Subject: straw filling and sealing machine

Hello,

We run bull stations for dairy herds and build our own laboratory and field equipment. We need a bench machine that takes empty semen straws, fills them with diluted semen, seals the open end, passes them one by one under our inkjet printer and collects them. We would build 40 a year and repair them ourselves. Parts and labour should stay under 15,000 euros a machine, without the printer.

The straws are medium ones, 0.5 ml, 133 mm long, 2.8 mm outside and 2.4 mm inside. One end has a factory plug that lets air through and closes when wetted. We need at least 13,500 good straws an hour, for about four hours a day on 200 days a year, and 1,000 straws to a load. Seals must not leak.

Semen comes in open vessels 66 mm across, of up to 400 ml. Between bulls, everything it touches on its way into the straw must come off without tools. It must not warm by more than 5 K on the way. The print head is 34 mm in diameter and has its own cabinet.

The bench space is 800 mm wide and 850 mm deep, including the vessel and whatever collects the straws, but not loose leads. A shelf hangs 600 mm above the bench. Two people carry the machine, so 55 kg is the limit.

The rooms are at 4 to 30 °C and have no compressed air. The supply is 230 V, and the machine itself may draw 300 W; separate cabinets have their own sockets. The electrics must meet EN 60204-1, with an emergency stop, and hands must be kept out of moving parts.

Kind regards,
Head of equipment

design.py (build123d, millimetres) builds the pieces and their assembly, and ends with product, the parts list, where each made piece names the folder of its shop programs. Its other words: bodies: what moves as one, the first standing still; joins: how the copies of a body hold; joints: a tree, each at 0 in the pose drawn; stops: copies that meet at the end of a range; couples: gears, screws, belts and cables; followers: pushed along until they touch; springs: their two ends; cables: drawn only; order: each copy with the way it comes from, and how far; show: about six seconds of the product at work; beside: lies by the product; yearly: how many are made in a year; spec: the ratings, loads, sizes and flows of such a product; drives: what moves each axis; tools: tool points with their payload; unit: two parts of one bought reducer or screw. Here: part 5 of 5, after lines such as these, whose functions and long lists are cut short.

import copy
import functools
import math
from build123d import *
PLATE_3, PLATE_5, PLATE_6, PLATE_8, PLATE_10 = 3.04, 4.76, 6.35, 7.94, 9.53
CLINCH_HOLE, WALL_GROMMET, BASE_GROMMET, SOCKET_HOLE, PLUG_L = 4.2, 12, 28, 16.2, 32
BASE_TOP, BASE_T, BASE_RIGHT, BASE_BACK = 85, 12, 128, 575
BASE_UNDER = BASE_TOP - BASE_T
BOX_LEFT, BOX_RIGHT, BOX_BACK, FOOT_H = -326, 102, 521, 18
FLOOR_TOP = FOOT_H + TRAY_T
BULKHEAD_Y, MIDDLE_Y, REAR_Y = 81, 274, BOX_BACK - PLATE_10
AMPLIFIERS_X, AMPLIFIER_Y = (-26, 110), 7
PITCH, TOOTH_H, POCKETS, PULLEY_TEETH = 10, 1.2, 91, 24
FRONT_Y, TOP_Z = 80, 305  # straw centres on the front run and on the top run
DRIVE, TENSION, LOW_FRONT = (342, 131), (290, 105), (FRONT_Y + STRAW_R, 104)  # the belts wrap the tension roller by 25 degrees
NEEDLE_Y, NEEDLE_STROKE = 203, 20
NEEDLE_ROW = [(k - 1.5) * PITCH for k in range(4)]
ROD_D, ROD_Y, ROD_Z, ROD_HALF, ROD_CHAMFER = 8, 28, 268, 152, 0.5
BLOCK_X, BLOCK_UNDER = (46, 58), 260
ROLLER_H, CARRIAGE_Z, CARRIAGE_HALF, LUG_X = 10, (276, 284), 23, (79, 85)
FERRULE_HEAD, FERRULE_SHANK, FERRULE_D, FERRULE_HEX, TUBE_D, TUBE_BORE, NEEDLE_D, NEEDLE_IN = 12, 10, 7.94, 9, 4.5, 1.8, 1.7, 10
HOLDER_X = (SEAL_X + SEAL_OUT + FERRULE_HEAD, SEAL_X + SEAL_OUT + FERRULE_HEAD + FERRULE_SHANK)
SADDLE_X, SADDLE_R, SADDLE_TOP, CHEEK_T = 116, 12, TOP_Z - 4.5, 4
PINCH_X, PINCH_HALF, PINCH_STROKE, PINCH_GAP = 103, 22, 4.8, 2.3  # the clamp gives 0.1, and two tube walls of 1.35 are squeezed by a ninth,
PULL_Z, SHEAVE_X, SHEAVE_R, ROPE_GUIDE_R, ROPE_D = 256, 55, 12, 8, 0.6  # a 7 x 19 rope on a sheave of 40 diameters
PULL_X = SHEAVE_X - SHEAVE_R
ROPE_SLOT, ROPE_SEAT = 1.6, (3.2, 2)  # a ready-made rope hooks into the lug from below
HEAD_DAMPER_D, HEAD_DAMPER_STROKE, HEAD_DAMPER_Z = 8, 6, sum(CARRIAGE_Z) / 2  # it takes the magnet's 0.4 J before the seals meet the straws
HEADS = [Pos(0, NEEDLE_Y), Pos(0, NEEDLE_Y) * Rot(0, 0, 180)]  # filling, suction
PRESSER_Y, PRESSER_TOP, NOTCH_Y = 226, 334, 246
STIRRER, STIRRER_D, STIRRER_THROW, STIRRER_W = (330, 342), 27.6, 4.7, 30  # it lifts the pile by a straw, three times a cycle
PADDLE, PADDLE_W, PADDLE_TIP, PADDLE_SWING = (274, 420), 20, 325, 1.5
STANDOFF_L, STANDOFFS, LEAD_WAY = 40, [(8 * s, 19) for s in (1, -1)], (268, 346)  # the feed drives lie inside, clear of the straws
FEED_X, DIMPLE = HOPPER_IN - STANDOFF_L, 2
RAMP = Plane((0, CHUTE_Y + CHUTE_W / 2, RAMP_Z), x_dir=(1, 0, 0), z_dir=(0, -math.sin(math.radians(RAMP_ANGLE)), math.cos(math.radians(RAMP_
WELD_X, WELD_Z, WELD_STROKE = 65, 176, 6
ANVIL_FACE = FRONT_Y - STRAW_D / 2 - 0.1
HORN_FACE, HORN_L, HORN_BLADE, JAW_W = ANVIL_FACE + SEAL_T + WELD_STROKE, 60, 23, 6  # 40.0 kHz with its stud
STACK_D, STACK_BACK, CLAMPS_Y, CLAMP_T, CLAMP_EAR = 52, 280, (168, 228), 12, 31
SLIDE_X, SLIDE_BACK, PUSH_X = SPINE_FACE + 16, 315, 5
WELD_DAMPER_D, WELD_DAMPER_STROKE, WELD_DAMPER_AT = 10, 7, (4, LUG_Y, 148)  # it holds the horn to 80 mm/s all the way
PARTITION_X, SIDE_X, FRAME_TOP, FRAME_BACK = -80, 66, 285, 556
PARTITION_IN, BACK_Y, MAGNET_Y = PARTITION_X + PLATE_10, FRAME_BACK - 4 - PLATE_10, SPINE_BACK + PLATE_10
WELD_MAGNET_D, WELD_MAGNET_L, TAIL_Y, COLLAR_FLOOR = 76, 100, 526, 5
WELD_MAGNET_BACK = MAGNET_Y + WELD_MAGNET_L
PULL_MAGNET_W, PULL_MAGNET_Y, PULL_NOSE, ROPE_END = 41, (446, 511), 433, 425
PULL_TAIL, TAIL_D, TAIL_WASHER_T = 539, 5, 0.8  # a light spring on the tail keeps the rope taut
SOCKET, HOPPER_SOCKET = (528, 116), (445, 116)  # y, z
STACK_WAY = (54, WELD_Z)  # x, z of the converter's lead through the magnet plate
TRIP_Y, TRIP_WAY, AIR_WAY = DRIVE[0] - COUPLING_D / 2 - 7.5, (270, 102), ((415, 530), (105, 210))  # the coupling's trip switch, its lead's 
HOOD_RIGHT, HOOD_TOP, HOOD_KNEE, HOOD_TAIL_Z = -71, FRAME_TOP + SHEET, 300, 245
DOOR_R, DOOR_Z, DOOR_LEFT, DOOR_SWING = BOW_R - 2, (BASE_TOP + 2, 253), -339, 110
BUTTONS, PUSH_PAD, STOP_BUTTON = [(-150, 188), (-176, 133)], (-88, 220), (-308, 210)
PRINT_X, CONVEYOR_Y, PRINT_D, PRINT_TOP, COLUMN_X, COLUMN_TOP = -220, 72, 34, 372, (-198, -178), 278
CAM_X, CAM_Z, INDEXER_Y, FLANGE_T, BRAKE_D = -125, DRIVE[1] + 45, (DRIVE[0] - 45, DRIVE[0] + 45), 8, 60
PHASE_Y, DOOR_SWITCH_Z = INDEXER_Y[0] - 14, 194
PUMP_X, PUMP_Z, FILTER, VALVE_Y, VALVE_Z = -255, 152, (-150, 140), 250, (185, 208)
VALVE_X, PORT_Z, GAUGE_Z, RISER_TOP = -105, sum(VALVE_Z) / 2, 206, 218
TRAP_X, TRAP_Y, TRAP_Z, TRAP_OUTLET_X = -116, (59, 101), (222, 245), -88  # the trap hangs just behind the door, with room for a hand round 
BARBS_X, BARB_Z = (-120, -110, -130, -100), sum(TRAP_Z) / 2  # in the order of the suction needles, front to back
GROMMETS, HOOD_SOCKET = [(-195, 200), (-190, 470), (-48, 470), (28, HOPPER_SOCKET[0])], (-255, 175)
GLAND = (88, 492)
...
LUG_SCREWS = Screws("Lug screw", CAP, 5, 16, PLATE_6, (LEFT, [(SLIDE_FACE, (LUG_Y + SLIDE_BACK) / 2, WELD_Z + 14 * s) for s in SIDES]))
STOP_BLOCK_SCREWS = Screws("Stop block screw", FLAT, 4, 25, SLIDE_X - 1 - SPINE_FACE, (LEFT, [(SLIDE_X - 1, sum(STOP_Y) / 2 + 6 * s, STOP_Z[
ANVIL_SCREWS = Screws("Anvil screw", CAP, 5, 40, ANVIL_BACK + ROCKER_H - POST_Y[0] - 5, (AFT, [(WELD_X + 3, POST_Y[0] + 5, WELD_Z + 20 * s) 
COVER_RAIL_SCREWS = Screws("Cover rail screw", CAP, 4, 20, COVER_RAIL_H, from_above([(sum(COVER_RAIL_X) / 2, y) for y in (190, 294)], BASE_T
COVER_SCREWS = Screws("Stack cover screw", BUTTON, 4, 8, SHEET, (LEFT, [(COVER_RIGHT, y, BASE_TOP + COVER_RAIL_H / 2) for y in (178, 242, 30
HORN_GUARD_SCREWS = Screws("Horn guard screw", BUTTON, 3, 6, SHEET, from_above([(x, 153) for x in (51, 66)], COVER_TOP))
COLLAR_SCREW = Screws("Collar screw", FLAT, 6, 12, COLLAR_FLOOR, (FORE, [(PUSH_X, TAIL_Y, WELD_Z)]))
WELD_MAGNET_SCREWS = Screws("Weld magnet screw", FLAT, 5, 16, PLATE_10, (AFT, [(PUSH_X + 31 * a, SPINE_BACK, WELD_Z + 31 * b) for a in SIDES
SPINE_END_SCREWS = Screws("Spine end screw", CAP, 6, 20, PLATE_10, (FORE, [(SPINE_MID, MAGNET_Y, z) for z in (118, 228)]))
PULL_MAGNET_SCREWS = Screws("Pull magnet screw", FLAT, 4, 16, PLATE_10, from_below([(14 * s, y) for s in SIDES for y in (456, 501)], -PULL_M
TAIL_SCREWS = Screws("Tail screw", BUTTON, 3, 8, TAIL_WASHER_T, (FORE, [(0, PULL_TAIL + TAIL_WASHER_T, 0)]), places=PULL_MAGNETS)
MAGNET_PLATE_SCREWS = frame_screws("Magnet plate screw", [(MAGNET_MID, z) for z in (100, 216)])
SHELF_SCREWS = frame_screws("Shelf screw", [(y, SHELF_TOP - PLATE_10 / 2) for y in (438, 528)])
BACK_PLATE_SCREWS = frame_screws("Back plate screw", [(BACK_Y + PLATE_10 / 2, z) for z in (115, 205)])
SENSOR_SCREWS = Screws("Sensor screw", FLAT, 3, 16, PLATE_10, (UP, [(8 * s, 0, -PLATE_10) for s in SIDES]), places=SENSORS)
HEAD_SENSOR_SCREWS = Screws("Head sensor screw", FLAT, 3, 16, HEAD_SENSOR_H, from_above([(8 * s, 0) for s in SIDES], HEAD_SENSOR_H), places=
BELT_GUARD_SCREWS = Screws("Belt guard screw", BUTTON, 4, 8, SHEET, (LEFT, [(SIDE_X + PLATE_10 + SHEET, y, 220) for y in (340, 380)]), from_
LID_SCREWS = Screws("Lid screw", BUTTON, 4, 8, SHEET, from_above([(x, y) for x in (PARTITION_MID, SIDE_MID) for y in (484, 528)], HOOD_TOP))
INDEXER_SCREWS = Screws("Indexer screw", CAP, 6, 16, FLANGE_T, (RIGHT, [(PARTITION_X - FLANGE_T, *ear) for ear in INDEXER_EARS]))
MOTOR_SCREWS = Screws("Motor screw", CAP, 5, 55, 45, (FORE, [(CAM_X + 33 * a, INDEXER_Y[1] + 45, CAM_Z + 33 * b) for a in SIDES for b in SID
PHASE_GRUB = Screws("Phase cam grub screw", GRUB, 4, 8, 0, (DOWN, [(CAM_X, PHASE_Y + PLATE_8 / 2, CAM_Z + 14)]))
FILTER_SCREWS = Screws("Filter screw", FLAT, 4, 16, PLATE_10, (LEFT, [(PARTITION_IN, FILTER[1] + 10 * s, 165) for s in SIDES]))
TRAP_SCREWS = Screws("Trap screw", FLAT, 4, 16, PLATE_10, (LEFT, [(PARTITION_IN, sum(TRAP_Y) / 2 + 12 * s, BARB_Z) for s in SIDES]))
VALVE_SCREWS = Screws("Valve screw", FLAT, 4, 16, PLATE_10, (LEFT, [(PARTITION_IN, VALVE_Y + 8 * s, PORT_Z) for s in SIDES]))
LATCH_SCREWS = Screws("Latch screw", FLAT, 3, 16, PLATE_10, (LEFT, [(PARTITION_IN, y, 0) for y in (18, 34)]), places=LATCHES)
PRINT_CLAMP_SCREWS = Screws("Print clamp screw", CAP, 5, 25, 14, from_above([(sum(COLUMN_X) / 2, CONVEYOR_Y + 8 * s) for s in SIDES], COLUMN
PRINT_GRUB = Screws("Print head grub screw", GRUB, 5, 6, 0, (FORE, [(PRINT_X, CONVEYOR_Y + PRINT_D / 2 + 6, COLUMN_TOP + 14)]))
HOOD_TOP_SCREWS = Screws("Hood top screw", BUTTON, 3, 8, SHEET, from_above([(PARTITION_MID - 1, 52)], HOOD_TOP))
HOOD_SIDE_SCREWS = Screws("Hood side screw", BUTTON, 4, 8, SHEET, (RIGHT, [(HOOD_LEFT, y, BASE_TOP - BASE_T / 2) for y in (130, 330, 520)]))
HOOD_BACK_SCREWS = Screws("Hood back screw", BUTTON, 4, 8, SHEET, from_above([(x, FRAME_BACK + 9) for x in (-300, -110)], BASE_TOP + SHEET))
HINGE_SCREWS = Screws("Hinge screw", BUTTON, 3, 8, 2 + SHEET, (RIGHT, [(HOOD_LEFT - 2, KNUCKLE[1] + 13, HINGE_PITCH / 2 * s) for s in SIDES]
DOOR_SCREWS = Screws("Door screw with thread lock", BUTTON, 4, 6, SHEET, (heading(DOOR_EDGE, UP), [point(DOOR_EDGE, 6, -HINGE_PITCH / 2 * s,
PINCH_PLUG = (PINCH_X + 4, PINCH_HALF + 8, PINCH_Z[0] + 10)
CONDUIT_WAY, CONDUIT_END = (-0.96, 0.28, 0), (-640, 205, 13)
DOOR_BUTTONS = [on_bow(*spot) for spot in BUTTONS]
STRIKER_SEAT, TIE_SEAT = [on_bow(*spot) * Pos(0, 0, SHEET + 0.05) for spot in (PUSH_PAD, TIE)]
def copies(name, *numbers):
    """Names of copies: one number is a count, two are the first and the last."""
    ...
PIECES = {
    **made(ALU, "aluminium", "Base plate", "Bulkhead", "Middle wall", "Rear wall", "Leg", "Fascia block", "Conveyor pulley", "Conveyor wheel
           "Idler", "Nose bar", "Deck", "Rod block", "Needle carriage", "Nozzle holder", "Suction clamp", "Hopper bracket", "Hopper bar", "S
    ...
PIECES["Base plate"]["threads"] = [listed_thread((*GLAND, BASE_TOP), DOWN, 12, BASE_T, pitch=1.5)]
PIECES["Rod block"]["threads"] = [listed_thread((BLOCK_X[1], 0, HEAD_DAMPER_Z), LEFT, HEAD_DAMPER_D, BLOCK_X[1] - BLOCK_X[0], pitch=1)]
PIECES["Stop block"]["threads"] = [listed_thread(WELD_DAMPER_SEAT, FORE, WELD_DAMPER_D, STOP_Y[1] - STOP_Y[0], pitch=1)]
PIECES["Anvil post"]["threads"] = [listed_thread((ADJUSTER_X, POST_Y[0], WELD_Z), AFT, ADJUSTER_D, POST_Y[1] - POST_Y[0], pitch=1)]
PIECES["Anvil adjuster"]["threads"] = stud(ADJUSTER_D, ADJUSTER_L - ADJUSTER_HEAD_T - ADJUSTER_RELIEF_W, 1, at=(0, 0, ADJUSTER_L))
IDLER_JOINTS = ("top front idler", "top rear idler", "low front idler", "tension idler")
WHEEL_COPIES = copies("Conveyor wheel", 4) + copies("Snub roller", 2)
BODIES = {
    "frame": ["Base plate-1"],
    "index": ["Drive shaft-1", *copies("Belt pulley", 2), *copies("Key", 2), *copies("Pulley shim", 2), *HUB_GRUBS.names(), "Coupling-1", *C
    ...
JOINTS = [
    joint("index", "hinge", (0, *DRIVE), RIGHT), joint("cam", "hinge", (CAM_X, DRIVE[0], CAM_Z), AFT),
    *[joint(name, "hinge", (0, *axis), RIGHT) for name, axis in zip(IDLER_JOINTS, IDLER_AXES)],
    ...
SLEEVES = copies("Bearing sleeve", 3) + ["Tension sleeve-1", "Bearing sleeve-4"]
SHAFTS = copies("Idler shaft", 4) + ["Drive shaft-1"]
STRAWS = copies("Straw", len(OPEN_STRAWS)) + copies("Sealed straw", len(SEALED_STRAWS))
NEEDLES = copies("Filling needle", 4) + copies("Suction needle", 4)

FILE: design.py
JOINS = [
    *[[name, "Tension arm-1" if "Tension" in name else "Spine-1", "glue"] for name in SLEEVES],  # retaining compound
    *[[f"Shaft bearing {ring} ring-{k + 1}", seats[k // 2], "press"] for ring, seats in (("outer", SLEEVES), ("inner", SHAFTS)) for k in range(10)],
    *[[f"Wheel bearing outer ring-{k + 1}", name, "glue"] for k, name in enumerate(WHEEL_COPIES)],
    *[[name, "Base plate-1", "press"] for name in copies("Base dowel", 5) + ["Guide pin-1"]],
    *[[name, wall, "snap"] for names, wall in ((copies("Base grommet", 4), "Base plate-1"), (copies("Wall grommet", 2), "Bulkhead-1"), (["Wall grommet-3"], "Magnet plate-1"), (["Wall grommet-4"], "Partition-1"), (["Hopper grommet-1"], "Right hopper side-1")) for name in names],
    *[[name, "Ramp-1" if k < 6 else "Horn guard-1", "press"] for k, name in enumerate(copies("Clinch nut", 8))],
    *[[name, "Spine-1", "press"] for name in copies("Deck dowel", 2)],
    *[[name, "Left hopper side-1", "press"] for name in copies("Feed bush", 2)],
    *[[f"Ferrule ring-{k + 1}", f"Nozzle ferrule-{k + 1}", "press"] for k in range(8)],  # stretched into its groove
    *[[name, f"Nozzle seal-{k + 1}", "press"] for k in range(8) for name in (f"Nozzle ferrule-{k + 1}", NEEDLES[k])],
    *[[f"Bumper-{k}", f"Stop screw-{k}", "press"] for k in (1, 2)],
    *[[f"Comb pin-{k + 1}", f"{name}-{k // 2 + 1}", "press"] for k in range(4) for name in ("Nozzle holder", "Funnel comb")],  # tight in the holder, a hand's push in the comb
    *[[name, "Straw belt-1", "snap"] for name in STRAWS],
    *[["Converter-1", name, "clamp"] for name in copies("Stack cap", 2)], ["Coupling-1", "Drive shaft-1", "clamp"],
    ["Roller lip-1", "Ramp-1", "glue"],  # RTV silicone
    ["Brow-1", "Hood-1", "weld"], ["Left bin cheek-1", "Bin trough-1", "weld"], ["Right bin cheek-1", "Bin trough-1", "weld"],  # TIG
    *[[name, "Door-1", "glue"] for name in ("Push pad-1", "Striker-1", "Tie mount-1")], ["Vessel-1", "Vessel holder-1", "rests"],
]


def lead(d, finish, *stations, bend=3.3):
    """A cable through corners (x, y, z), or (body, (x, y, z)) off the frame, rounded to bend diameters."""
    bodies = [s[0] if len(s) == 2 else "frame" for s in stations]
    spots = [Vector(s[1] if len(s) == 2 else s) for s in stations]
    ways = [(b - a).normalized() for a, b in zip(spots, spots[1:])]
    through = [(bodies[0], spots[0], ways[0])]
    for body, spot, a, b in zip(bodies[1:], spots[1:], ways, ways[1:]):
        reach = max(bend * d * math.tan(math.radians(a.get_angle(b)) / 2), 2)
        through += [(body, spot - a * reach, a), (body, spot + b * reach, b)]
    through.append((bodies[-1], spots[-1], ways[-1]))
    return {"d": d, "finish": finish, "through": [[body, [round(v, 2) for v in spot], [round(v, 4) for v in way]] for body, spot, way in through]}


def plug(spot, low):
    """From a header of the driver board down to the height at which its lead runs."""
    x, y, z = point(BOARD, *spot, BOARD_T)
    return (x, y, z), (x, y, low)


def rise(bush, dx, dy, start, end):
    return (bush[0] + dx, bush[1] + dy, start), (bush[0] + dx, bush[1] + dy, end)


def to_controller(x, low=31):
    """From the rear bay through the middle wall to the controller's rear terminals."""
    return (x, 296, low), (x, 262, low + 2), (x, 246, 50), (x, CONTROLLER[1][1], 50)


def tube(body, s, y, *rest):
    """From a nozzle over the saddle, then hanging in a curve through places, each with its direction."""
    x = s * (SADDLE_X + TUBE_D / 2 + 0.1)
    held = lead(TUBE_D, "#eadfae rubber" if s > 0 else "white rubber", (body, (s * HOLDER_X[1], y, TOP_Z)), (body, (x, y, TOP_Z)), (body, (x, y, SADDLE_TOP - SADDLE_R - 1)), bend=(SADDLE_R + TUBE_D / 2) / TUBE_D)
    return {**held, "through": held["through"] + [["frame", [round(v, 2) for v in spot], list(way)] for spot, way in rest]}


def from_amplifier(k, dz):
    """Through the fascia, between the conveyor's two runs, and into the bulkhead's grommet."""
    x, (way, z) = AMPLIFIERS_X[k] - 14, AMPLIFIER_WAYS[k]
    return (x, AMPLIFIER_Y + 5.5, BASE_UNDER - 10 + dz), (x, 28 + 6 * k, BASE_UNDER - 10 + dz), *[(60, 58, z + dz)] * k, (way, 52 + 6 * k, z + dz)


def to_hopper_socket(dy, dz, low):
    """Up through the base, and into the socket's back."""
    y, z = HOPPER_SOCKET[0] + dy, HOPPER_SOCKET[1] + dz
    return *rise(HOPPER_BUSH, -dz, dy, low, z), (SOCKET_BACK, y, z)


def from_hopper_plug(dy, dz):
    """Out of the plug, and up the side plate to the belt guard's roof."""
    (y, z), x = HOPPER_SOCKET, SIDE_X + PLATE_10 + PLUG_L
    return (x, y + dy, z + dz), (x + 14 - dz, y + dy, z + dz), (x + 14 - dz, y + dy, z + 26), (83 - dz, y + dy - 10, 190), (83 - dz, y + dy - 60, 280)


def to_hood_plug(dx, dy, z):
    return rise(HOOD_SOCKET, dx, dy, z, BASE_TOP + PLUG_L)


def to_motor_cap(dx, dy, low, y):
    return *rise(HOOD_BUSH, dx, dy, low, 125), (HOOD_BUSH[0] + dx, y, CAM_Z), (CAM_X - BRAKE_D / 2, y, CAM_Z)


WIRE, SIGNAL, HOSE, EARTH_WIRE = "black rubber", "grey rubber", "#dfe6ea rubber", "yellow green rubber"
FRONT_BUSH, HOOD_BUSH, FRAME_BUSH, HOPPER_BUSH = GROMMETS
CONTROLLER_LEFT, SOCKET_BACK, HOOD_SOCKET_BACK = CONTROLLER[0][0] + 11, SIDE_X + PLATE_10 - 20, BASE_TOP - 20
# Rails: mains 100-240 V 4 A from the fused, switched inlet to the power supply, with earth wires to studs of their own on the base and the tray.
#   24 V from the supply, which limits itself at 14.6 A, in 1.5 mm2 wire: 0.5 A to the controller, which has its own fuse, and its sensors; up to 11.2 A through the safety relay's three outputs:
#   drives (the driver board's main rail and the index motor's controller, 2.5 A, limited to 5), brake (0.3 A) and vacuum (pump 1.3 A, valve 0.2 A).
# Driver board outputs, each with a resettable fuse and switched by one controller output: brake, pump, vacuum valve, conveyor motor 0.9 A, weld magnet 3 A, suction and filling magnets 1.25 A each,
#   stirrer 0.25 A, paddle 0.25 A, pinch valve 1 A for 75 ms and then 0.28 A (only while the magnets are off). The motor controller runs the cam, brakes it, and jogs it either way.
# Controller inputs: cam phase and motor encoder, three home switches, the coupling's trip switch, the amplifiers of straw sensor and print sensor, VACUUM and INKJET buttons, safety relay and generator status.
#   Unless both needle heads and the horn are home 30 degrees before a step, or if the coupling trips, the motor brakes at once and the brake falls in within 30 ms: the cam stops in 18 degrees.
# The door switch drops the drives, the brake's own contact and the weld trigger on its way to the generator socket; the vacuum stays on, to be set. The stop button's two contacts drop all of them.
# Generator, printer and touch panel are cabinets of their own: the converter's lead ends at the generator socket, the print trigger and the panel's line at the panel socket.
# Hopper and hood each come off after one plug, and the pinch valve and the converter have their own.
CABLES = [
    lead(6, WIRE, (INLET_X - 12, BOX_BACK - 30, INLET_Z), (INLET_X - 12, 450, INLET_Z), (-275, 400, 56), (-275, SUPPLY[1][1], 56)),
    lead(3, EARTH_WIRE, (INLET_X - 20, BOX_BACK - 30, INLET_Z + 8), (INLET_X - 20, 468, INLET_Z + 8), (-262, EARTH[1], BASE_UNDER - 3), (EARTH[0] + 13, EARTH[1], BASE_UNDER - 2.5)),
    lead(3, EARTH_WIRE, (INLET_X - 20, BOX_BACK - 30, INLET_Z - 8), (INLET_X - 20, 470, INLET_Z - 8), (-245, 425, 25), (-272, 425, 24), (-272, TRAY_EARTH[1], FLOOR_TOP + 3), (TRAY_EARTH[0] + 13, TRAY_EARTH[1], FLOOR_TOP + 3)),
    lead(6, WIRE, (-180, SUPPLY[1][1], 58), (-180, RELAY[1][0], 58)),
    lead(6, WIRE, (RELAY[0][1] - 11, 400, 58), (-92, 400, 58), (-92, 345, 34), (point(BOARD, *POWER_IN)[0] - 34, point(BOARD, *POWER_IN)[1], 34), *plug(POWER_IN, 34)[::-1], bend=3),
    lead(6, WIRE, (-118, SUPPLY[1][0], 50), (-118, CONTROLLER[1][1], 50)),
    lead(6, SIGNAL, *plug(CONTROL_IN, 38), (-22, 258, 44), (-22, CONTROLLER[1][1], 44)),
    lead(3, SIGNAL, (-159, RELAY[1][0], 58), (-159, 368, 58), (-159, 368, 37), (-159, 262, 37), (-130, 250, 44), (-130, CONTROLLER[1][1], 44), bend=3),
    lead(4, SIGNAL, (PORT[0], BOX_BACK - 20, PORT[1]), (PORT[0], 484, PORT[1]), (-135, 462, 23), (-82, 420, 23), *to_controller(-82)),
    lead(4, WIRE, (RELAY[0][1] - 11, 415, 58), (-100, 415, 58), (-84, 412, 36), *plug(FEEDS_IN, 36)[::-1]),
    lead(5, WIRE, (-132, RELAY[1][1], 60), (-132, MOTOR_CONTROLLER[1][0], 60)),
    lead(3, SIGNAL, (-106, MOTOR_CONTROLLER[1][0], 54), (-106, 442, 54), (-106, 425, 21), *to_controller(-106)),
    lead(5, WIRE, (MOTOR_CONTROLLER[0][0] + 11, HOOD_BUSH[1], 54), *rise(HOOD_BUSH, 5, 0, 54, CAM_Z), (CAM_X - 38, HOOD_BUSH[1], CAM_Z)),
    lead(3, WIRE, *plug(OUTPUTS["brake"], 28), *to_motor_cap(-5, -4, 28, INDEXER_Y[1] + 148)),
    lead(3, SIGNAL, *to_motor_cap(1, 7, 24, INDEXER_Y[1] + 157)[::-1], (-120, 452, 24), (-94, 420, 24), *to_controller(-94)),
    lead(4, WIRE, *plug(OUTPUTS["pump"], 33), *rise(HOOD_BUSH, -5, 3, 33, PUMP_Z), (PUMP_X, HOOD_BUSH[1] + 3, PUMP_Z), (PUMP_X, 435, PUMP_Z)),
    lead(3, WIRE, *plug(OUTPUTS["valve"], 29), *rise(HOOD_BUSH, 1, -6, 29, 120), (-184, 290, 120), (-150, VALVE_Y, 168), (VALVE_X - 15, VALVE_Y, 168)),
    lead(4, WIRE, *plug(OUTPUTS["conveyor"], 32), (-100, 345, 32), (-180, 325, 25), (-240, 300, 36), (-240, 250, 36), (CONVEYOR_X[0], 200, CONVEYOR_Z), (CONVEYOR_X[0], BULKHEAD_Y + PLATE_10 + 62, CONVEYOR_Z)),
    lead(5, WIRE, *plug(OUTPUTS["weld"], 44), *rise(FRAME_BUSH, -2, -6, 44, WELD_Z), (PUSH_X - WELD_MAGNET_D / 2 + 0.5, FRAME_BUSH[1] - 6, WELD_Z)),
    *[lead(4, WIRE, *plug(OUTPUTS[name], low), *rise(FRAME_BUSH, dx, dy, low, 220), (6 * s, 488 + 5 * s, 220), (6 * s, 488 + 5 * s, PULL_Z), (s * (PULL_X - PULL_MAGNET_W / 2), 488 + 5 * s, PULL_Z))
      for name, s, dx, dy, low in (("suction", -1, -7, -1, 38), ("filling", 1, -5, 5, 33))],
    lead(3, WIRE, *plug(OUTPUTS["stirrer"], 44), *to_hopper_socket(-2, -1.5, 44)),
    lead(3, WIRE, *from_hopper_plug(-2, -1.5), (84, 368, 302), (61, 368, 302), (61, 368, STIRRER[1]), (61, STIRRER[0] + 12.5, STIRRER[1])),
    lead(3, WIRE, *plug(OUTPUTS["paddle"], 39), *to_hopper_socket(2, -1.5, 39)),
    lead(3, WIRE, *from_hopper_plug(2, -1.5), (86, 335, 316), (86, LEAD_WAY[0], LEAD_WAY[1] + 1.6), (FEED_X + 8, LEAD_WAY[0], LEAD_WAY[1] + 1.6), (FEED_X + 8, PADDLE[0], PADDLE[1] - 12.5)),
    lead(3, WIRE, *plug(OUTPUTS["pinch"], 34), *rise(GLAND, 0, 0, 34, 200), (GLAND[0] + 3, 345, 250), (120, 300, 296), *[("filling", point(HEADS[0] * Pos(0, dy), *PINCH_PLUG)) for dy in (18, 0)]),
    lead(2.5, SIGNAL, *from_amplifier(1, -2), (AMPLIFIER_WAYS[1][0], 120, 52), (34, 250, 34), (34, 296, 32), (30, 400, 25), *to_hopper_socket(0, 2, 25)),
    lead(2.5, SIGNAL, *from_hopper_plug(0, 2), (84, 337, 310), (84, LEAD_WAY[0], LEAD_WAY[1] - 1.6), (40, LEAD_WAY[0], LEAD_WAY[1] - 1.6), (0, NOTCH_Y - 5, LEAD_WAY[1] - 1.6), (0, NOTCH_Y - 5, 324)),
    lead(2.5, SIGNAL, *from_amplifier(0, -2), (AMPLIFIER_WAYS[0][0], 106, 52), (-125, 110, 54), (EYE_X, 104, EYE_Z), (EYE_X, BULKHEAD_Y, EYE_Z)),
    lead(4, SIGNAL, *from_amplifier(0, 1.4), (AMPLIFIER_WAYS[0][0], CONTROLLER[1][0], 55.4)),
    lead(4, SIGNAL, *from_amplifier(1, 1.4), (AMPLIFIER_WAYS[1][0], 150, 55.4), (CONTROLLER[0][1] - 11, 150, 55.4)),
    *[lead(3, SIGNAL, point(place, -12, 0, 4), point(place, -22, 0, 4), *way, (lane, 420, 24), *to_controller(lane)) for place, way, lane in
      zip(HEAD_SENSORS, ([(60, 410, 208), (61, 422, 150), *rise(HOPPER_BUSH, 6, -5, 112, 24)], [(-55, 412, 205), (-55, 430, 140), *rise(FRAME_BUSH, 1, 7, 108, 24)]), (-40, -70))],
    lead(3, SIGNAL, (PUSH_X, BACK_Y - 8, WELD_Z - 6), (PUSH_X, BACK_Y - 8, 120), *rise(FRAME_BUSH, 5, 4, 108, 24), (-58, 420, 24), *to_controller(-58)),
    lead(3, SIGNAL, (SOCKET_BACK, SOCKET[0] - 3, SOCKET[1] - 3), (36, SOCKET[0] - 3, SOCKET[1] - 3), (26, 495, 104), *rise(FRAME_BUSH, 3, -6, 104, 54), (-80, 430, 60), (RELAY[0][1] - 11, 430, 60)),
    lead(5, WIRE, ("weld", (WELD_X, STACK_BACK, WELD_Z)), ("weld", (WELD_X, 300, WELD_Z)), (STACK_WAY[0], 335, WELD_Z + 16), (STACK_WAY[0], 370, WELD_Z), (STACK_WAY[0], 470, WELD_Z), (44, 486, 126), (18, 500, SOCKET[1] + 2),
         (18, SOCKET[0] + 1, SOCKET[1] + 2), (SOCKET_BACK, SOCKET[0] + 1, SOCKET[1] + 2)),
    lead(3, SIGNAL, (PARTITION_X - 8, PHASE_Y + 3, CAM_Z - 12), (PARTITION_X - 8, PHASE_Y + 3, 146), (-110, 262, 105), *rise(FRONT_BUSH, 5, 3, 105, 58), (CONTROLLER_LEFT, FRONT_BUSH[1] + 3, 58)),
    lead(3, SIGNAL, (PARTITION_IN + 12, TRIP_Y, DRIVE[1] - 12), (PARTITION_IN + 12, TRIP_Y, TRIP_WAY[1]), (PARTITION_IN + 12, *TRIP_WAY), (-100, *TRIP_WAY), (-120, 245, 97), *rise(FRONT_BUSH, 5, -3, 98, 58), (CONTROLLER_LEFT, FRONT_BUSH[1] - 3, 58)),
    lead(4, SIGNAL, (PUSH_PAD[0], 42, DOOR_SWITCH_Z), (PUSH_PAD[0], 56, DOOR_SWITCH_Z), (PUSH_PAD[0], 56, 96), (-120, 200, 112), *rise(FRONT_BUSH, -1, 7, 118, 34), (-165, 275, 34), (-165, 364, 34), (-165, 366, 58), (-165, RELAY[1][0], 58), bend=3),
    *[lead(4, SIGNAL, *[("door", spot) for spot in (point(place, 0, 0, 24), point(place, 0, 0, 46), point(TIE_SEAT, 30, 4.2 * k - 2.1, 6.5), point(TIE_SEAT, -26, 4.2 * k - 2.1, 6.5))], (-322, 58, 122 - 8 * k),
           (-324, 150 + 6 * k, 148 - 6 * k), *to_hood_plug(2 - 4 * k, -2, 148 - 6 * k)) for k, place in enumerate(DOOR_BUTTONS)],
    lead(4, SIGNAL, *rise(HOOD_SOCKET, 0, -2.5, HOOD_SOCKET_BACK, 46), (CONTROLLER_LEFT, HOOD_SOCKET[1] - 2.5, 46)),
    lead(4, SIGNAL, (*STOP_BUTTON, HOOD_TOP - 41), (*STOP_BUTTON, 215), *to_hood_plug(0, 2, 160)),
    lead(4, SIGNAL, *rise(HOOD_SOCKET, 0, 2.5, HOOD_SOCKET_BACK, 34), (-172, 255, 34), (-172, 364, 34), (-172, 366, 58), (-172, RELAY[1][0], 58), bend=3),
    lead(6, HOSE, (TRAP_OUTLET_X, TRAP_Y[1] + 8, BARB_Z), (TRAP_OUTLET_X, 125, BARB_Z), (TRAP_OUTLET_X, 165, PORT_Z), (TRAP_OUTLET_X, NEEDLE_Y, PORT_Z), (-168, NEEDLE_Y, PORT_Z), (-168, VALVE_Y, PORT_Z), (VALVE_X - 23, VALVE_Y, PORT_Z)),
    lead(6, HOSE, (VALVE_X, VALVE_Y, VALVE_Z[1] + 8), (VALVE_X, VALVE_Y, 240), (-185, VALVE_Y, 240), (-185, 175, 240), (*FILTER, 240), (*FILTER, RISER_TOP)),
    lead(6, HOSE, (FILTER[0] - 36, FILTER[1], 165), (-225, FILTER[1], 165), (-218, 190, 158), (-180, 215, PUMP_Z), (-180, 255, PUMP_Z), (PUMP_X + 42, 255, PUMP_Z)),
    *[tube("suction", -1, NEEDLE_Y + y, ((x, NEEDLE_Y + y - 30, BARB_Z - y / 3), FORE), ((x, TRAP_Y[1] + 6, BARB_Z), FORE)) for x, y in zip(BARBS_X, NEEDLE_ROW)],
    *[tube("filling", 1, NEEDLE_Y + y, ((146 + y / 3, NEEDLE_Y - 10 + y, 245), (0.56, -0.3, -0.77)), ((VESSEL[0] + 3 + y * 0.7, VESSEL[1] + 12 + y / 3, VESSEL_TOP + 12), (0, -0.2, -0.98)),
           ((VESSEL[0] + y * 0.7, VESSEL[1] + 5 + y / 3, VESSEL_SEAT + 2.2), DOWN)) for y in NEEDLE_ROW],
    *[lead(ROPE_D, "stainless steel", (body, (s * (LUG_X[1] - ROPE_SEAT[1]), NEEDLE_Y, PULL_Z)), (s * PULL_X, NEEDLE_Y, PULL_Z), (f"{body} plunger", (s * PULL_X, ROPE_END, PULL_Z)), bend=SHEAVE_R / ROPE_D) for body, s in (("filling", 1), ("suction", -1))],
    {"d": 17, "finish": WIRE, "through": [["frame", list(Vector(PRINT_X, CONVEYOR_Y, PRINT_TOP - 13) + Vector(CONDUIT_WAY) * 24), CONDUIT_WAY], ["frame", [-301, 100, 338], [-0.84, 0.28, -0.46]], ["frame", [-462, 148, 204], [-0.68, 0.18, -0.71]],
                                          ["frame", [-572, 184, 62], [-0.55, 0.18, -0.81]], ["frame", CONDUIT_END, CONDUIT_WAY]]},
]


def put(names, way=None, travel=40, **more):
    return [{"put": [names] if isinstance(names, str) else list(names), **({"from": list(way), "travel": travel} if way else {}), **more}]


def aside(name, steps, way=None, travel=40, **more):
    """A group that is built on the bench, then put in."""
    return [{"group": name, "steps": steps}] + put(f"@{name}", way, travel, **more)


def bearing(kind, k):
    return [f"{kind} bearing outer ring-{k}", f"{kind} bearing inner ring-{k}"]


def belt_frame():
    """The belts are hung loosely over the deck and the top rear idlers; the other wheels then slide into them from outside, flanges last."""
    steps = put("Spine-1") + put(SLEEVES[:3] + SLEEVES[4:], RIGHT) + aside("tensioner", put("Tension arm-1") + put("Tension sleeve-1", RIGHT), RIGHT) + put(copies("Tension washer", 2), RIGHT) + TENSION_SCREWS.steps()
    for k, name in enumerate(SHAFTS):
        steps += put(bearing("Shaft", 2 * k + 1), LEFT, 10) + put(name, RIGHT, 115) + put(bearing("Shaft", 2 * k + 2), RIGHT, 45)
    idlers = lambda k: put(f"Idler-{2 * k + 1}", RIGHT) + put(f"Idler-{2 * k + 2}", LEFT) + IDLER_GRUBS.steps(2 * k) + IDLER_GRUBS.steps(2 * k + 1)
    stop = put("Stop block-1") + put(["Weld damper-1", "Weld damper rod-1"], FORE) + put("Weld damper nut-1", FORE, 25)
    steps += idlers(1) + put("Pulley shim-1", RIGHT) + put("Pulley shim-2", LEFT, 50) + put(copies("Key", 2), heading(DRIVE_AXIS, AFT), 10) + put("Profile rail-1", RIGHT) + RAIL_SCREWS.steps()
    steps += aside("weld stop", stop, RIGHT) + STOP_BLOCK_SCREWS.steps() + put("Guide block-1", FORE, 90) + put("Guide block-2", AFT, 155)
    steps += put("Nose bar-1", FORE) + NOSE_SCREWS.steps() + put("Backing plate-1", FORE) + BACKING_SCREWS.steps() + put(copies("Deck dowel", 2), UP)
    deck = put("Deck-1") + put(copies("Rod block", 2), DOWN) + BLOCK_SCREWS.steps() + put(copies("Sheave", 2), DOWN) + SHEAVE_SCREWS.steps()[:1]
    deck += put(copies("Sheave guard", 2), DOWN) + SHEAVE_GUARD_SCREWS.steps()
    for k, (out, inward) in enumerate(((RIGHT, LEFT), (LEFT, RIGHT)), 1):
        deck += put([f"Head damper-{k}", f"Head damper rod-{k}"], out, 45) + put(f"Head damper nut-{k}", inward, 32)
    steps += aside("deck", deck, UP, 60) + DECK_SCREWS.steps() + put(copies("Straw belt", 2), in_place="wound")
    steps += put("Belt pulley-1", RIGHT) + put("Belt pulley-2", LEFT, 50) + HUB_GRUBS.steps() + idlers(0) + idlers(2) + idlers(3) + put("Coupling-1", LEFT)
    return steps + put(copies("Guide rod", 2), RIGHT, 310) + ROD_GRUBS.steps()


def needle_carriage(k, clamp):
    nozzles, out = (4 * k + 1, 4 * k + 4), (RIGHT, LEFT)[k]
    inward, cheeks = (LEFT, RIGHT)[k], (AFT, FORE)[::(1, -1)[k]]
    steps = put(f"Needle carriage-{k + 1}") + put(f"Nozzle holder-{k + 1}", UP) + HOLDER_SCREWS.steps(k) + put(copies("Guide roller", *nozzles), DOWN) + ROLLER_SCREWS.steps(k)
    steps += put(f"Tube cheek-{2 * k + 1}", cheeks[0]) + put(f"Tube cheek-{2 * k + 2}", cheeks[1]) + CHEEK_SCREWS.steps(k)
    steps += put(copies("Comb pin", 2 * k + 1, 2 * k + 2), UP) + put(f"Funnel comb-{k + 1}", UP)
    for n in range(nozzles[0], nozzles[1] + 1):  # the tube is drawn through the ferrule, and the needle then wedges it
        steps += aside(f"nozzle {n}", put(f"Nozzle ferrule-{n}") + put(f"Ferrule ring-{n}", out, 10) + put(f"Nozzle seal-{n}", out, 26) + put(NEEDLES[n - 1], inward, 15), UP, 15)
    stop = aside(f"stop {k + 1}", put(f"Stop screw-{k + 1}") + put(f"Bumper-{k + 1}", inward, 60), out, 70)
    return put(f"Needle spring-{k + 1}", out, 100) + aside(f"needle head {k + 1}", steps + clamp, out, 110) + stop + put(f"Rope stop-{k + 1}", out)


def welder():
    rod = put("Ball joint-1", AFT) + aside("push rod", put("Push rod-1") + put("Push rod nut-1", FORE) + put("Push rod nut-2", AFT), AFT) + put("Ball joint-2", AFT)
    slide = put("Horn carriage-1") + put(copies("Stack saddle", 2), RIGHT) + SADDLE_SCREWS.steps() + put("Push lug-1", LEFT) + LUG_SCREWS.steps()
    magnet = put("Magnet plate-1") + put("Wall grommet-3", FORE) + put(copies("Head sensor", 2), AFT) + HEAD_SENSOR_SCREWS.steps() + put(["Weld magnet-1", "Weld plunger-1"], AFT) + WELD_MAGNET_SCREWS.steps() + put("Horn spring-1", AFT) + put("Stop collar-1", AFT) + COLLAR_SCREW.steps()
    return (rod, slide, magnet)


def hopper():
    steps = put("Right hopper side-1") + put("Hopper grommet-1", RIGHT)
    for k, drive in enumerate(("Stirrer motor", "Paddle solenoid")):
        unit = put(f"Drive plate-{k + 1}") + put([f"{drive}-1", f"{drive} shaft-1"], RIGHT) + FEED_DRIVE_SCREWS.steps(k) + put(copies("Drive standoff", 2 * k + 1, 2 * k + 2), RIGHT) + DRIVE_PLATE_SCREWS.steps(k)
        steps += aside(f"feed drive {k + 1}", unit, LEFT) + STANDOFF_SCREWS.steps(k)
    steps += put(copies("Feed shaft", 2), LEFT) + FEED_SHAFT_GRUBS.steps() + put("Stirring roller-1", LEFT, 100) + STIRRER_GRUB.steps()
    steps += aside("ramp", put("Ramp-1") + put(copies("Clinch nut", 3), LEFT, 10) + put(copies("Clinch nut", 4, 6), RIGHT, 10) + put("Roller lip-1", -RAMP.z_dir, 20), RAMP.z_dir, 30) + RAMP_SCREWS.steps()[:1] + put("Paddle-1", LEFT, 100) + PADDLE_GRUB.steps() + aside("presser", put("Presser-1") + put("Straw sensor-1", FORE) + DETECTOR_SCREWS.steps(), FORE, 50) + PRESSER_SCREWS.steps()[:1]
    steps += put("Ramp cover-1", path=[list(RAMP.y_dir * 20), [-150, 0, 0]]) + RAMP_COVER_SCREWS.steps()[:1]
    walls = (("Gate wall-1", GATE_SCREWS), ("Hopper back-1", BACK_SCREWS), ("Hopper bar-1", BAR_SCREWS), ("Shield bar-1", SHIELD_BAR_SCREWS))
    for name, screws in walls:
        steps += put(name, LEFT, 150) + screws.steps()[:1]
    steps += aside("left hopper side", put("Left hopper side-1") + put(copies("Feed bush", 2), RIGHT), LEFT)
    steps += [screws.steps()[1] for screws in (RAMP_SCREWS, PRESSER_SCREWS, RAMP_COVER_SCREWS, *[s for _, s in walls])]
    steps += put("Hopper bracket-1", RIGHT, 50) + put("Hopper bracket-2", LEFT) + BRACKET_SCREWS.steps() + put(copies("Shield keeper", 2), UP) + KEEPER_SCREWS.steps()
    return steps + put("Shield-1", UP, 150) + SHIELD_SCREWS.steps() + put(copies("Shield washer", 2), FORE) + SLOT_SCREWS.steps()


def conveyor():
    steps = put("Bulkhead-1") + put(copies("Wall grommet", 2), FORE) + put(["Conveyor motor-1", "Conveyor motor shaft-1"], AFT) + CONVEYOR_MOTOR_SCREWS.steps() + put("Conveyor pulley-1", FORE) + PULLEY_GRUB.steps() + put("Print sensor-1", FORE) + EYE_SCREWS.steps()
    steps += put(copies("Wheel spacer", 6), FORE)
    for k, name in enumerate(WHEEL_COPIES):
        steps += aside(f"wheel {k + 1}", put(name) + put(bearing("Wheel", k + 1), FORE), FORE)
    return steps + WHEEL_SCREWS.steps() + put(copies("Round belt", 2), in_place="wound")  # endless; they are stretched on over the wheels


def hood():
    steps = put("Hood-1") + put("Brow-1", FORE) + put("Stop legend plate-1", UP) + put("Stop button-1", UP, 50) + put("Stop button nut-1", DOWN, 50)
    door = put("Door-1") + put("Push pad-1", FORE) + put(["Striker-1", "Tie mount-1"], AFT)
    for k, place in enumerate(DOOR_BUTTONS):
        door += put(f"Door button-{k + 1}", heading(place, DOWN)) + put(f"Button nut-{k + 1}", heading(place, UP))
    steps += put(["Hinge leaf-1", "Door leaf-1"], LEFT) + put(["Hinge leaf-2", "Door leaf-2"], LEFT) + HINGE_SCREWS.steps() + put(copies("Hinge nut", 4), RIGHT, 15)
    return aside("hood", steps, LEFT, 280) + HOOD_TOP_SCREWS.steps() + HOOD_SIDE_SCREWS.steps() + HOOD_BACK_SCREWS.steps() + aside("door", door, FORE) + DOOR_SCREWS.steps()


def shelf():
    steps = put("Magnet shelf-1")
    for k in (1, 2):
        steps += put([f"Pull magnet-{k}", f"Pull plunger-{k}"], UP) + aside(f"rope end {k}", put(f"Rope adjuster-{k}") + put(f"Rope nut-{k}", AFT, 15) + put(f"Home flag-{k}", AFT, 15), FORE, 15)
    steps += put(copies("Take-up spring", 2), AFT) + put(copies("Tail washer", 2), AFT) + TAIL_SCREWS.steps()
    return steps + PULL_MAGNET_SCREWS.steps()


PUSH_ROD, HORN_SLIDE, MAGNET_GROUP = welder()
ORDER = [
    *put("Base plate-1"), *put(copies("Base dowel", 5) + ["Guide pin-1", "Loom socket-2"] + copies("Base grommet", 2, 4), UP), *put("Socket nut-4", DOWN),
    *put("Print column-1", UP), *COLUMN_SCREWS.steps(), *put("Straw channel-1", DOWN), *CHANNEL_SCREWS.steps(),
    *aside("conveyor", conveyor(), DOWN), *put(["Middle wall-1", "Rear wall-1"], DOWN), *WALL_SCREWS.steps(), *put(copies("Leg", 4), DOWN), *LEG_SCREWS.steps(),
    *aside("belt frame", belt_frame(), UP), *SPINE_SCREWS.steps(), *put("Stripper finger-1", RIGHT), *put("Stripper finger-2", LEFT), *FINGER_SCREWS.steps(),

    *aside("horn slide", HORN_SLIDE + PUSH_ROD, RIGHT, 120), *SLIDE_SCREWS.steps(),
    *aside("weld magnet", MAGNET_GROUP, AFT), *SPINE_END_SCREWS.steps(),
    *aside("stack", put("Converter-1") + put("Trim shim-1", AFT, 120) + put("Horn-1", FORE), RIGHT, 60), *put(copies("Stack cap", 2), RIGHT), *CAP_SCREWS.steps(),
    *put(copies("Rope guide", 2), UP), *SHEAVE_SCREWS.steps()[1:],
    *aside("partition", put("Partition-1") + put(["Home sensor-2", "Vacuum regulator-1", "Vacuum valve-1", "Push latch-1", "Door switch-1"], LEFT) + SENSOR_SCREWS.steps(1) + FILTER_SCREWS.steps()
           + VALVE_SCREWS.steps() + LATCH_SCREWS.steps() + put(["Home sensor-3", "Wall grommet-4"], RIGHT) + SENSOR_SCREWS.steps(2) + put(["Indexer-1", "Indexer output-1", "Indexer cam-1"], LEFT) + INDEXER_SCREWS.steps() + put("Phase cam-1", FORE, 15) + PHASE_GRUB.steps(), path=[[-85, 0, 0], [0, 0, 280]]),
    *PARTITION_SCREWS.steps(), *COUPLING_GRUBS.steps(), *put("Vacuum trap-1", LEFT, 20), *TRAP_SCREWS.steps(),
    *aside("side plate", put("Side plate-1") + put(["Generator socket-1", "Loom socket-1"], RIGHT) + put(["Socket nut-1", "Socket nut-3"], LEFT), RIGHT), *SIDE_SCREWS.steps(), *MAGNET_PLATE_SCREWS.steps(),
    *put(["Base grommet-1", "Gland-1"], UP, 220), *put(["Index motor-1", "Index motor shaft-1"], AFT), *MOTOR_SCREWS.steps(),
    *aside("shelf", shelf(), UP, 80), *SHELF_SCREWS.steps(),
    *aside("back plate", put("Back plate-1") + put("Home sensor-1", FORE) + SENSOR_SCREWS.steps(0), AFT), *BACK_PLATE_SCREWS.steps(),
    *put("Magnet lid-1", UP), *LID_SCREWS.steps(),
    *[step for name, s in zip(STRAWS, LOADED) for step in put(name, (0, *tuple(on_belt(STRAW_PATH, s, 0, 1) - on_belt(STRAW_PATH, s))[:2]), 12)],
    *needle_carriage(0, put("Clamp stud-1", UP) + aside("filling clamp", put("Filling clamp-1") + put(["Pinch valve-1", "Pinch blade-1"], UP) + PINCH_SCREWS.steps(), RIGHT, 45) + put("Clamp knob-1", UP)),
    *needle_carriage(1, put("Suction clamp-1", UP) + SUCTION_CLAMP_SCREWS.steps()),
    *COUPLING_SCREW.steps(), *put("Belt guard-1", UP, 100), *BELT_GUARD_SCREWS.steps(),  # the cam stands in its dwell, and the heads are closed on the straws
    *aside("anvil", put("Anvil post-1") + put("Anvil adjuster-1", AFT) + put("Anvil-1", AFT) + ANVIL_SCREWS.steps() + put("Earth post-1", UP), UP, 12), *POST_SCREWS.steps(),
    *put("Cover rail-1", UP), *COVER_RAIL_SCREWS.steps(),
    *aside("stack cover", put("Horn guard-1") + put(copies("Clinch nut", 7, 8), DOWN, 10) + put("Stack cover-1", UP) + HORN_GUARD_SCREWS.steps(), RIGHT, 90), *COVER_SCREWS.steps(),
    *put("Vacuum pump-1", UP), *PUMP_SCREWS.steps(),
    *put("Mains inlet-1", AFT), *INLET_SCREWS.steps(), *put("Panel socket-1", AFT), *put("Socket nut-2", FORE),
    *put(["Power supply-1", "Safety relay-1", "Controller-1", "Motor controller-1", "Earth toothed washer-1"], DOWN, 60), *CASE_SCREWS.steps(), *put("Earth lug-1", DOWN, 60), *EARTH_SCREW.steps(),
    *put(copies("Board spacer", 5), DOWN, 60), *put("Driver board-1", DOWN, 60), *BOARD_SCREWS.steps(),
    *put(copies("Fascia block", 2) + copies("Detector amplifier", 2), DOWN), *FASCIA_BLOCK_SCREWS.steps(),
    *aside("tray", put("Tray-1") + TRAY_EARTH_SCREW.steps() + put("Earth toothed washer-2", UP) + put("Earth lug-2", UP) + put("Earth nut-1", UP), DOWN, 60),
    *TRAY_SCREWS.steps(), *put(copies("Foot", 4), DOWN), *put("Fascia-1", DOWN, 60), *put(copies("Fascia knob", 2), FORE), *AMPLIFIER_SCREWS.steps(),
    *put("Drop guide-1", UP, 20), *put("Drop guide knob-1", UP),
    *put("Guard arm-1", RIGHT), *put("Guard arm-2", LEFT), *ARM_SCREWS.steps(), *put("Corner guard-1", FORE, 60), *GUARD_SCREWS.steps(),
    *put("Plug-2", UP), *hood(), *put("Print clamp-1", UP), *PRINT_CLAMP_SCREWS.steps(), *put("Print head-1", UP, 240), *PRINT_GRUB.steps(), *put("Conduit plug-1", UP),
    *aside("hopper", hopper(), UP, 60), *put(copies("Bracket shim", 2), AFT, 90), *BRACKET_FOOT_SCREWS.steps(), *put("Plug-1", RIGHT),
    *aside("bin", put("Bin trough-1") + put("Left bin cheek-1", heading(BIN, LEFT)) + put("Right bin cheek-1", heading(BIN, RIGHT)), LEFT),
    *put("Vessel holder-1", RIGHT), *put("Vessel-1", UP, 110),
]

STEP = 360 * 4 * PITCH / (PULLEY_TEETH * PITCH / 2)  # the drive shaft's turn for four pockets


def cycle(n):
    """Needles back with the tubes pinched, one step of the belts, then fill four straws and weld four; the roller and the conveyor run on, and the paddle ends the run."""
    moves = ({"filling": NEEDLE_STROKE, "suction": NEEDLE_STROKE, "pinch": PINCH_STROKE, "weld": 0, "paddle": 0}, {"index": STEP * n},
             {"filling": 0, "suction": 0, "weld": WELD_STROKE, "paddle": PADDLE_SWING * (n == 3)}, {"pinch": 0})
    return [{"move": {**move, "stirrer": 270 * (4 * n + k - 3), "conveyor": 360 * (4 * n + k - 3)}, "seconds": 0.5} for k, move in enumerate(moves)]


product = {
    "name": "IS4 semen straw filling and sealing machine",
    "yearly": 40,
    "pieces": PIECES,
    "bodies": BODIES,
    "joins": JOINS,
    "joints": JOINTS,
    "drives": [
        {"joint": "index", "by": ["Index motor-1", "Index motor shaft-1"], "rated": 2.4, "peak": 4.8, "speed": 540, "brake": True},  # at the fastest point of the cam
        {"joint": "filling", "by": ["Pull magnet-1", "Pull plunger-1"], "rated": 25, "peak": 30, "speed": 200},  # the mean of a stroke that ends on its damper
        {"joint": "suction", "by": ["Pull magnet-2", "Pull plunger-2"], "rated": 25, "peak": 30, "speed": 200},
        {"joint": "pinch", "by": ["Pinch valve-1", "Pinch blade-1"], "rated": 70, "peak": 80, "speed": 100},
        {"joint": "weld", "by": ["Weld magnet-1", "Weld plunger-1"], "rated": 200, "peak": 250, "speed": 80},
        {"joint": "stirrer", "by": ["Stirrer motor-1", "Stirrer motor shaft-1"], "rated": 0.12, "peak": 0.4, "speed": 1200},
        {"joint": "paddle", "by": ["Paddle solenoid-1", "Paddle solenoid shaft-1"], "rated": 0.05, "peak": 0.05, "speed": 60},
        {"joint": "conveyor", "by": ["Conveyor motor-1", "Conveyor motor shaft-1"], "rated": 0.2, "peak": 0.5, "speed": 3000},
    ],
    "tools": [{"on": "Horn-1", "at": [WELD_X, HORN_FACE, WELD_Z], "payload_kg": 0.004}, {"on": "Nozzle holder-1", "at": [HOLDER_X[0], NEEDLE_Y, TOP_Z], "payload_kg": 0.004},
              {"on": "Nozzle holder-2", "at": [-HOLDER_X[0], NEEDLE_Y, TOP_Z], "payload_kg": 0.004}],
    "couples": [
        {"follows": "cam", "drive": "index", "ratio": 360 / STEP, "between": ["Indexer cam-1", "Indexer output-1"], "unit": True},  # the mean ratio: the cam runs on, steps the belts in 150 degrees and dwells for 210
        *[{"follows": name, "drive": "index", "between": [f"Idler-{2 * k + 1}", "Belt pulley-1"], "belt": "Straw belt-1"} for k, name in enumerate(IDLER_JOINTS)],
        *[{"follows": f"conveyor idler {k + 1}", "drive": "conveyor", "between": [name, "Conveyor pulley-1"], "belt": "Round belt-1", **({"crossed": True} if "Snub" in name else {})} for k, name in enumerate(WHEEL_COPIES)],
        *[{"follows": f"{name} plunger", "drive": name, "ratio": 1, "cable": True} for name in ("filling", "suction")],
    ],
    "followers": [*[{"joint": f"{name} damper", "between": [f"Head damper rod-{k}", f"Needle carriage-{k}"], "toward": 1} for k, name in ((1, "filling"), (2, "suction"))],
                  {"joint": "weld damper", "between": ["Weld damper rod-1", "Push lug-1"], "toward": -1}],
    "stops": [
        *[{"joint": f"{name} damper", "at": at, "between": [f"Head damper rod-{k}", f"Head damper-{k}"]} for k, name in ((1, "filling"), (2, "suction")) for at in (0, HEAD_DAMPER_STROKE)],
        *[{"joint": "weld damper", "at": at, "between": ["Weld damper rod-1", "Weld damper-1"]} for at in (0, WELD_DAMPER_STROKE)],
        *[{"joint": name, "at": at, "between": [f"Needle carriage-{k}", f"{other}-{k}"]} for k, name in ((1, "filling"), (2, "suction")) for at, other in ((0, "Rod block"), (NEEDLE_STROKE, "Bumper"))],
        *[{"joint": f"{name} plunger", "at": at, "between": [f"Pull plunger-{k}", f"Pull magnet-{k}"]} for k, name in ((1, "filling"), (2, "suction")) for at in (0, NEEDLE_STROKE)],
        *[{"joint": "pinch", "at": at, "between": ["Pinch blade-1", "Pinch valve-1"]} for at in (0, PINCH_STROKE)],
        {"joint": "weld", "at": 0, "between": ["Weld plunger-1", "Weld magnet-1"]}, {"joint": "weld", "at": WELD_STROKE, "between": ["Push lug-1", "Stop block-1"]},
        {"joint": "door", "at": 0, "between": ["Striker-1", "Push latch-1"]}, {"joint": "door", "at": DOOR_SWING, "between": ["Door leaf-1", "Hinge leaf-1"]},
    ],
    "springs": [
        *[{"copy": f"Needle spring-{k}", "from": ["frame", [s * BLOCK_X[1], NEEDLE_Y, ROD_Z]], "to": [body, [s * LUG_X[0], NEEDLE_Y, ROD_Z]]} for k, s, body in ((1, 1, "filling"), (2, -1, "suction"))],
        *[{"copy": f"Take-up spring-{k}", "from": ["frame", [s * PULL_X, PULL_MAGNET_Y[1], PULL_Z]], "to": [f"{body} plunger", [s * PULL_X, PULL_TAIL, PULL_Z]]} for k, s, body in ((1, 1, "filling"), (2, -1, "suction"))],
        {"copy": "Horn spring-1", "from": ["frame", [PUSH_X, WELD_MAGNET_BACK, WELD_Z]], "to": ["weld", [PUSH_X, TAIL_Y - 8, WELD_Z]]},
    ],
    "cables": CABLES,
    "order": ORDER,
    "show": cycle(1) + cycle(2) + cycle(3),
    "beside": ["Vessel holder-1", "Vessel-1"],
    "spec": {"grams": 43000, "volts": 230, "watts": 300, "celsius": [4, 30],
             "loads": [{"on": "Anvil-1", "newtons": 250, "way": FORE, "at": [WELD_X, ANVIL_FACE, WELD_Z]}, {"joint": "index", "newton_metres": 4}]},
}
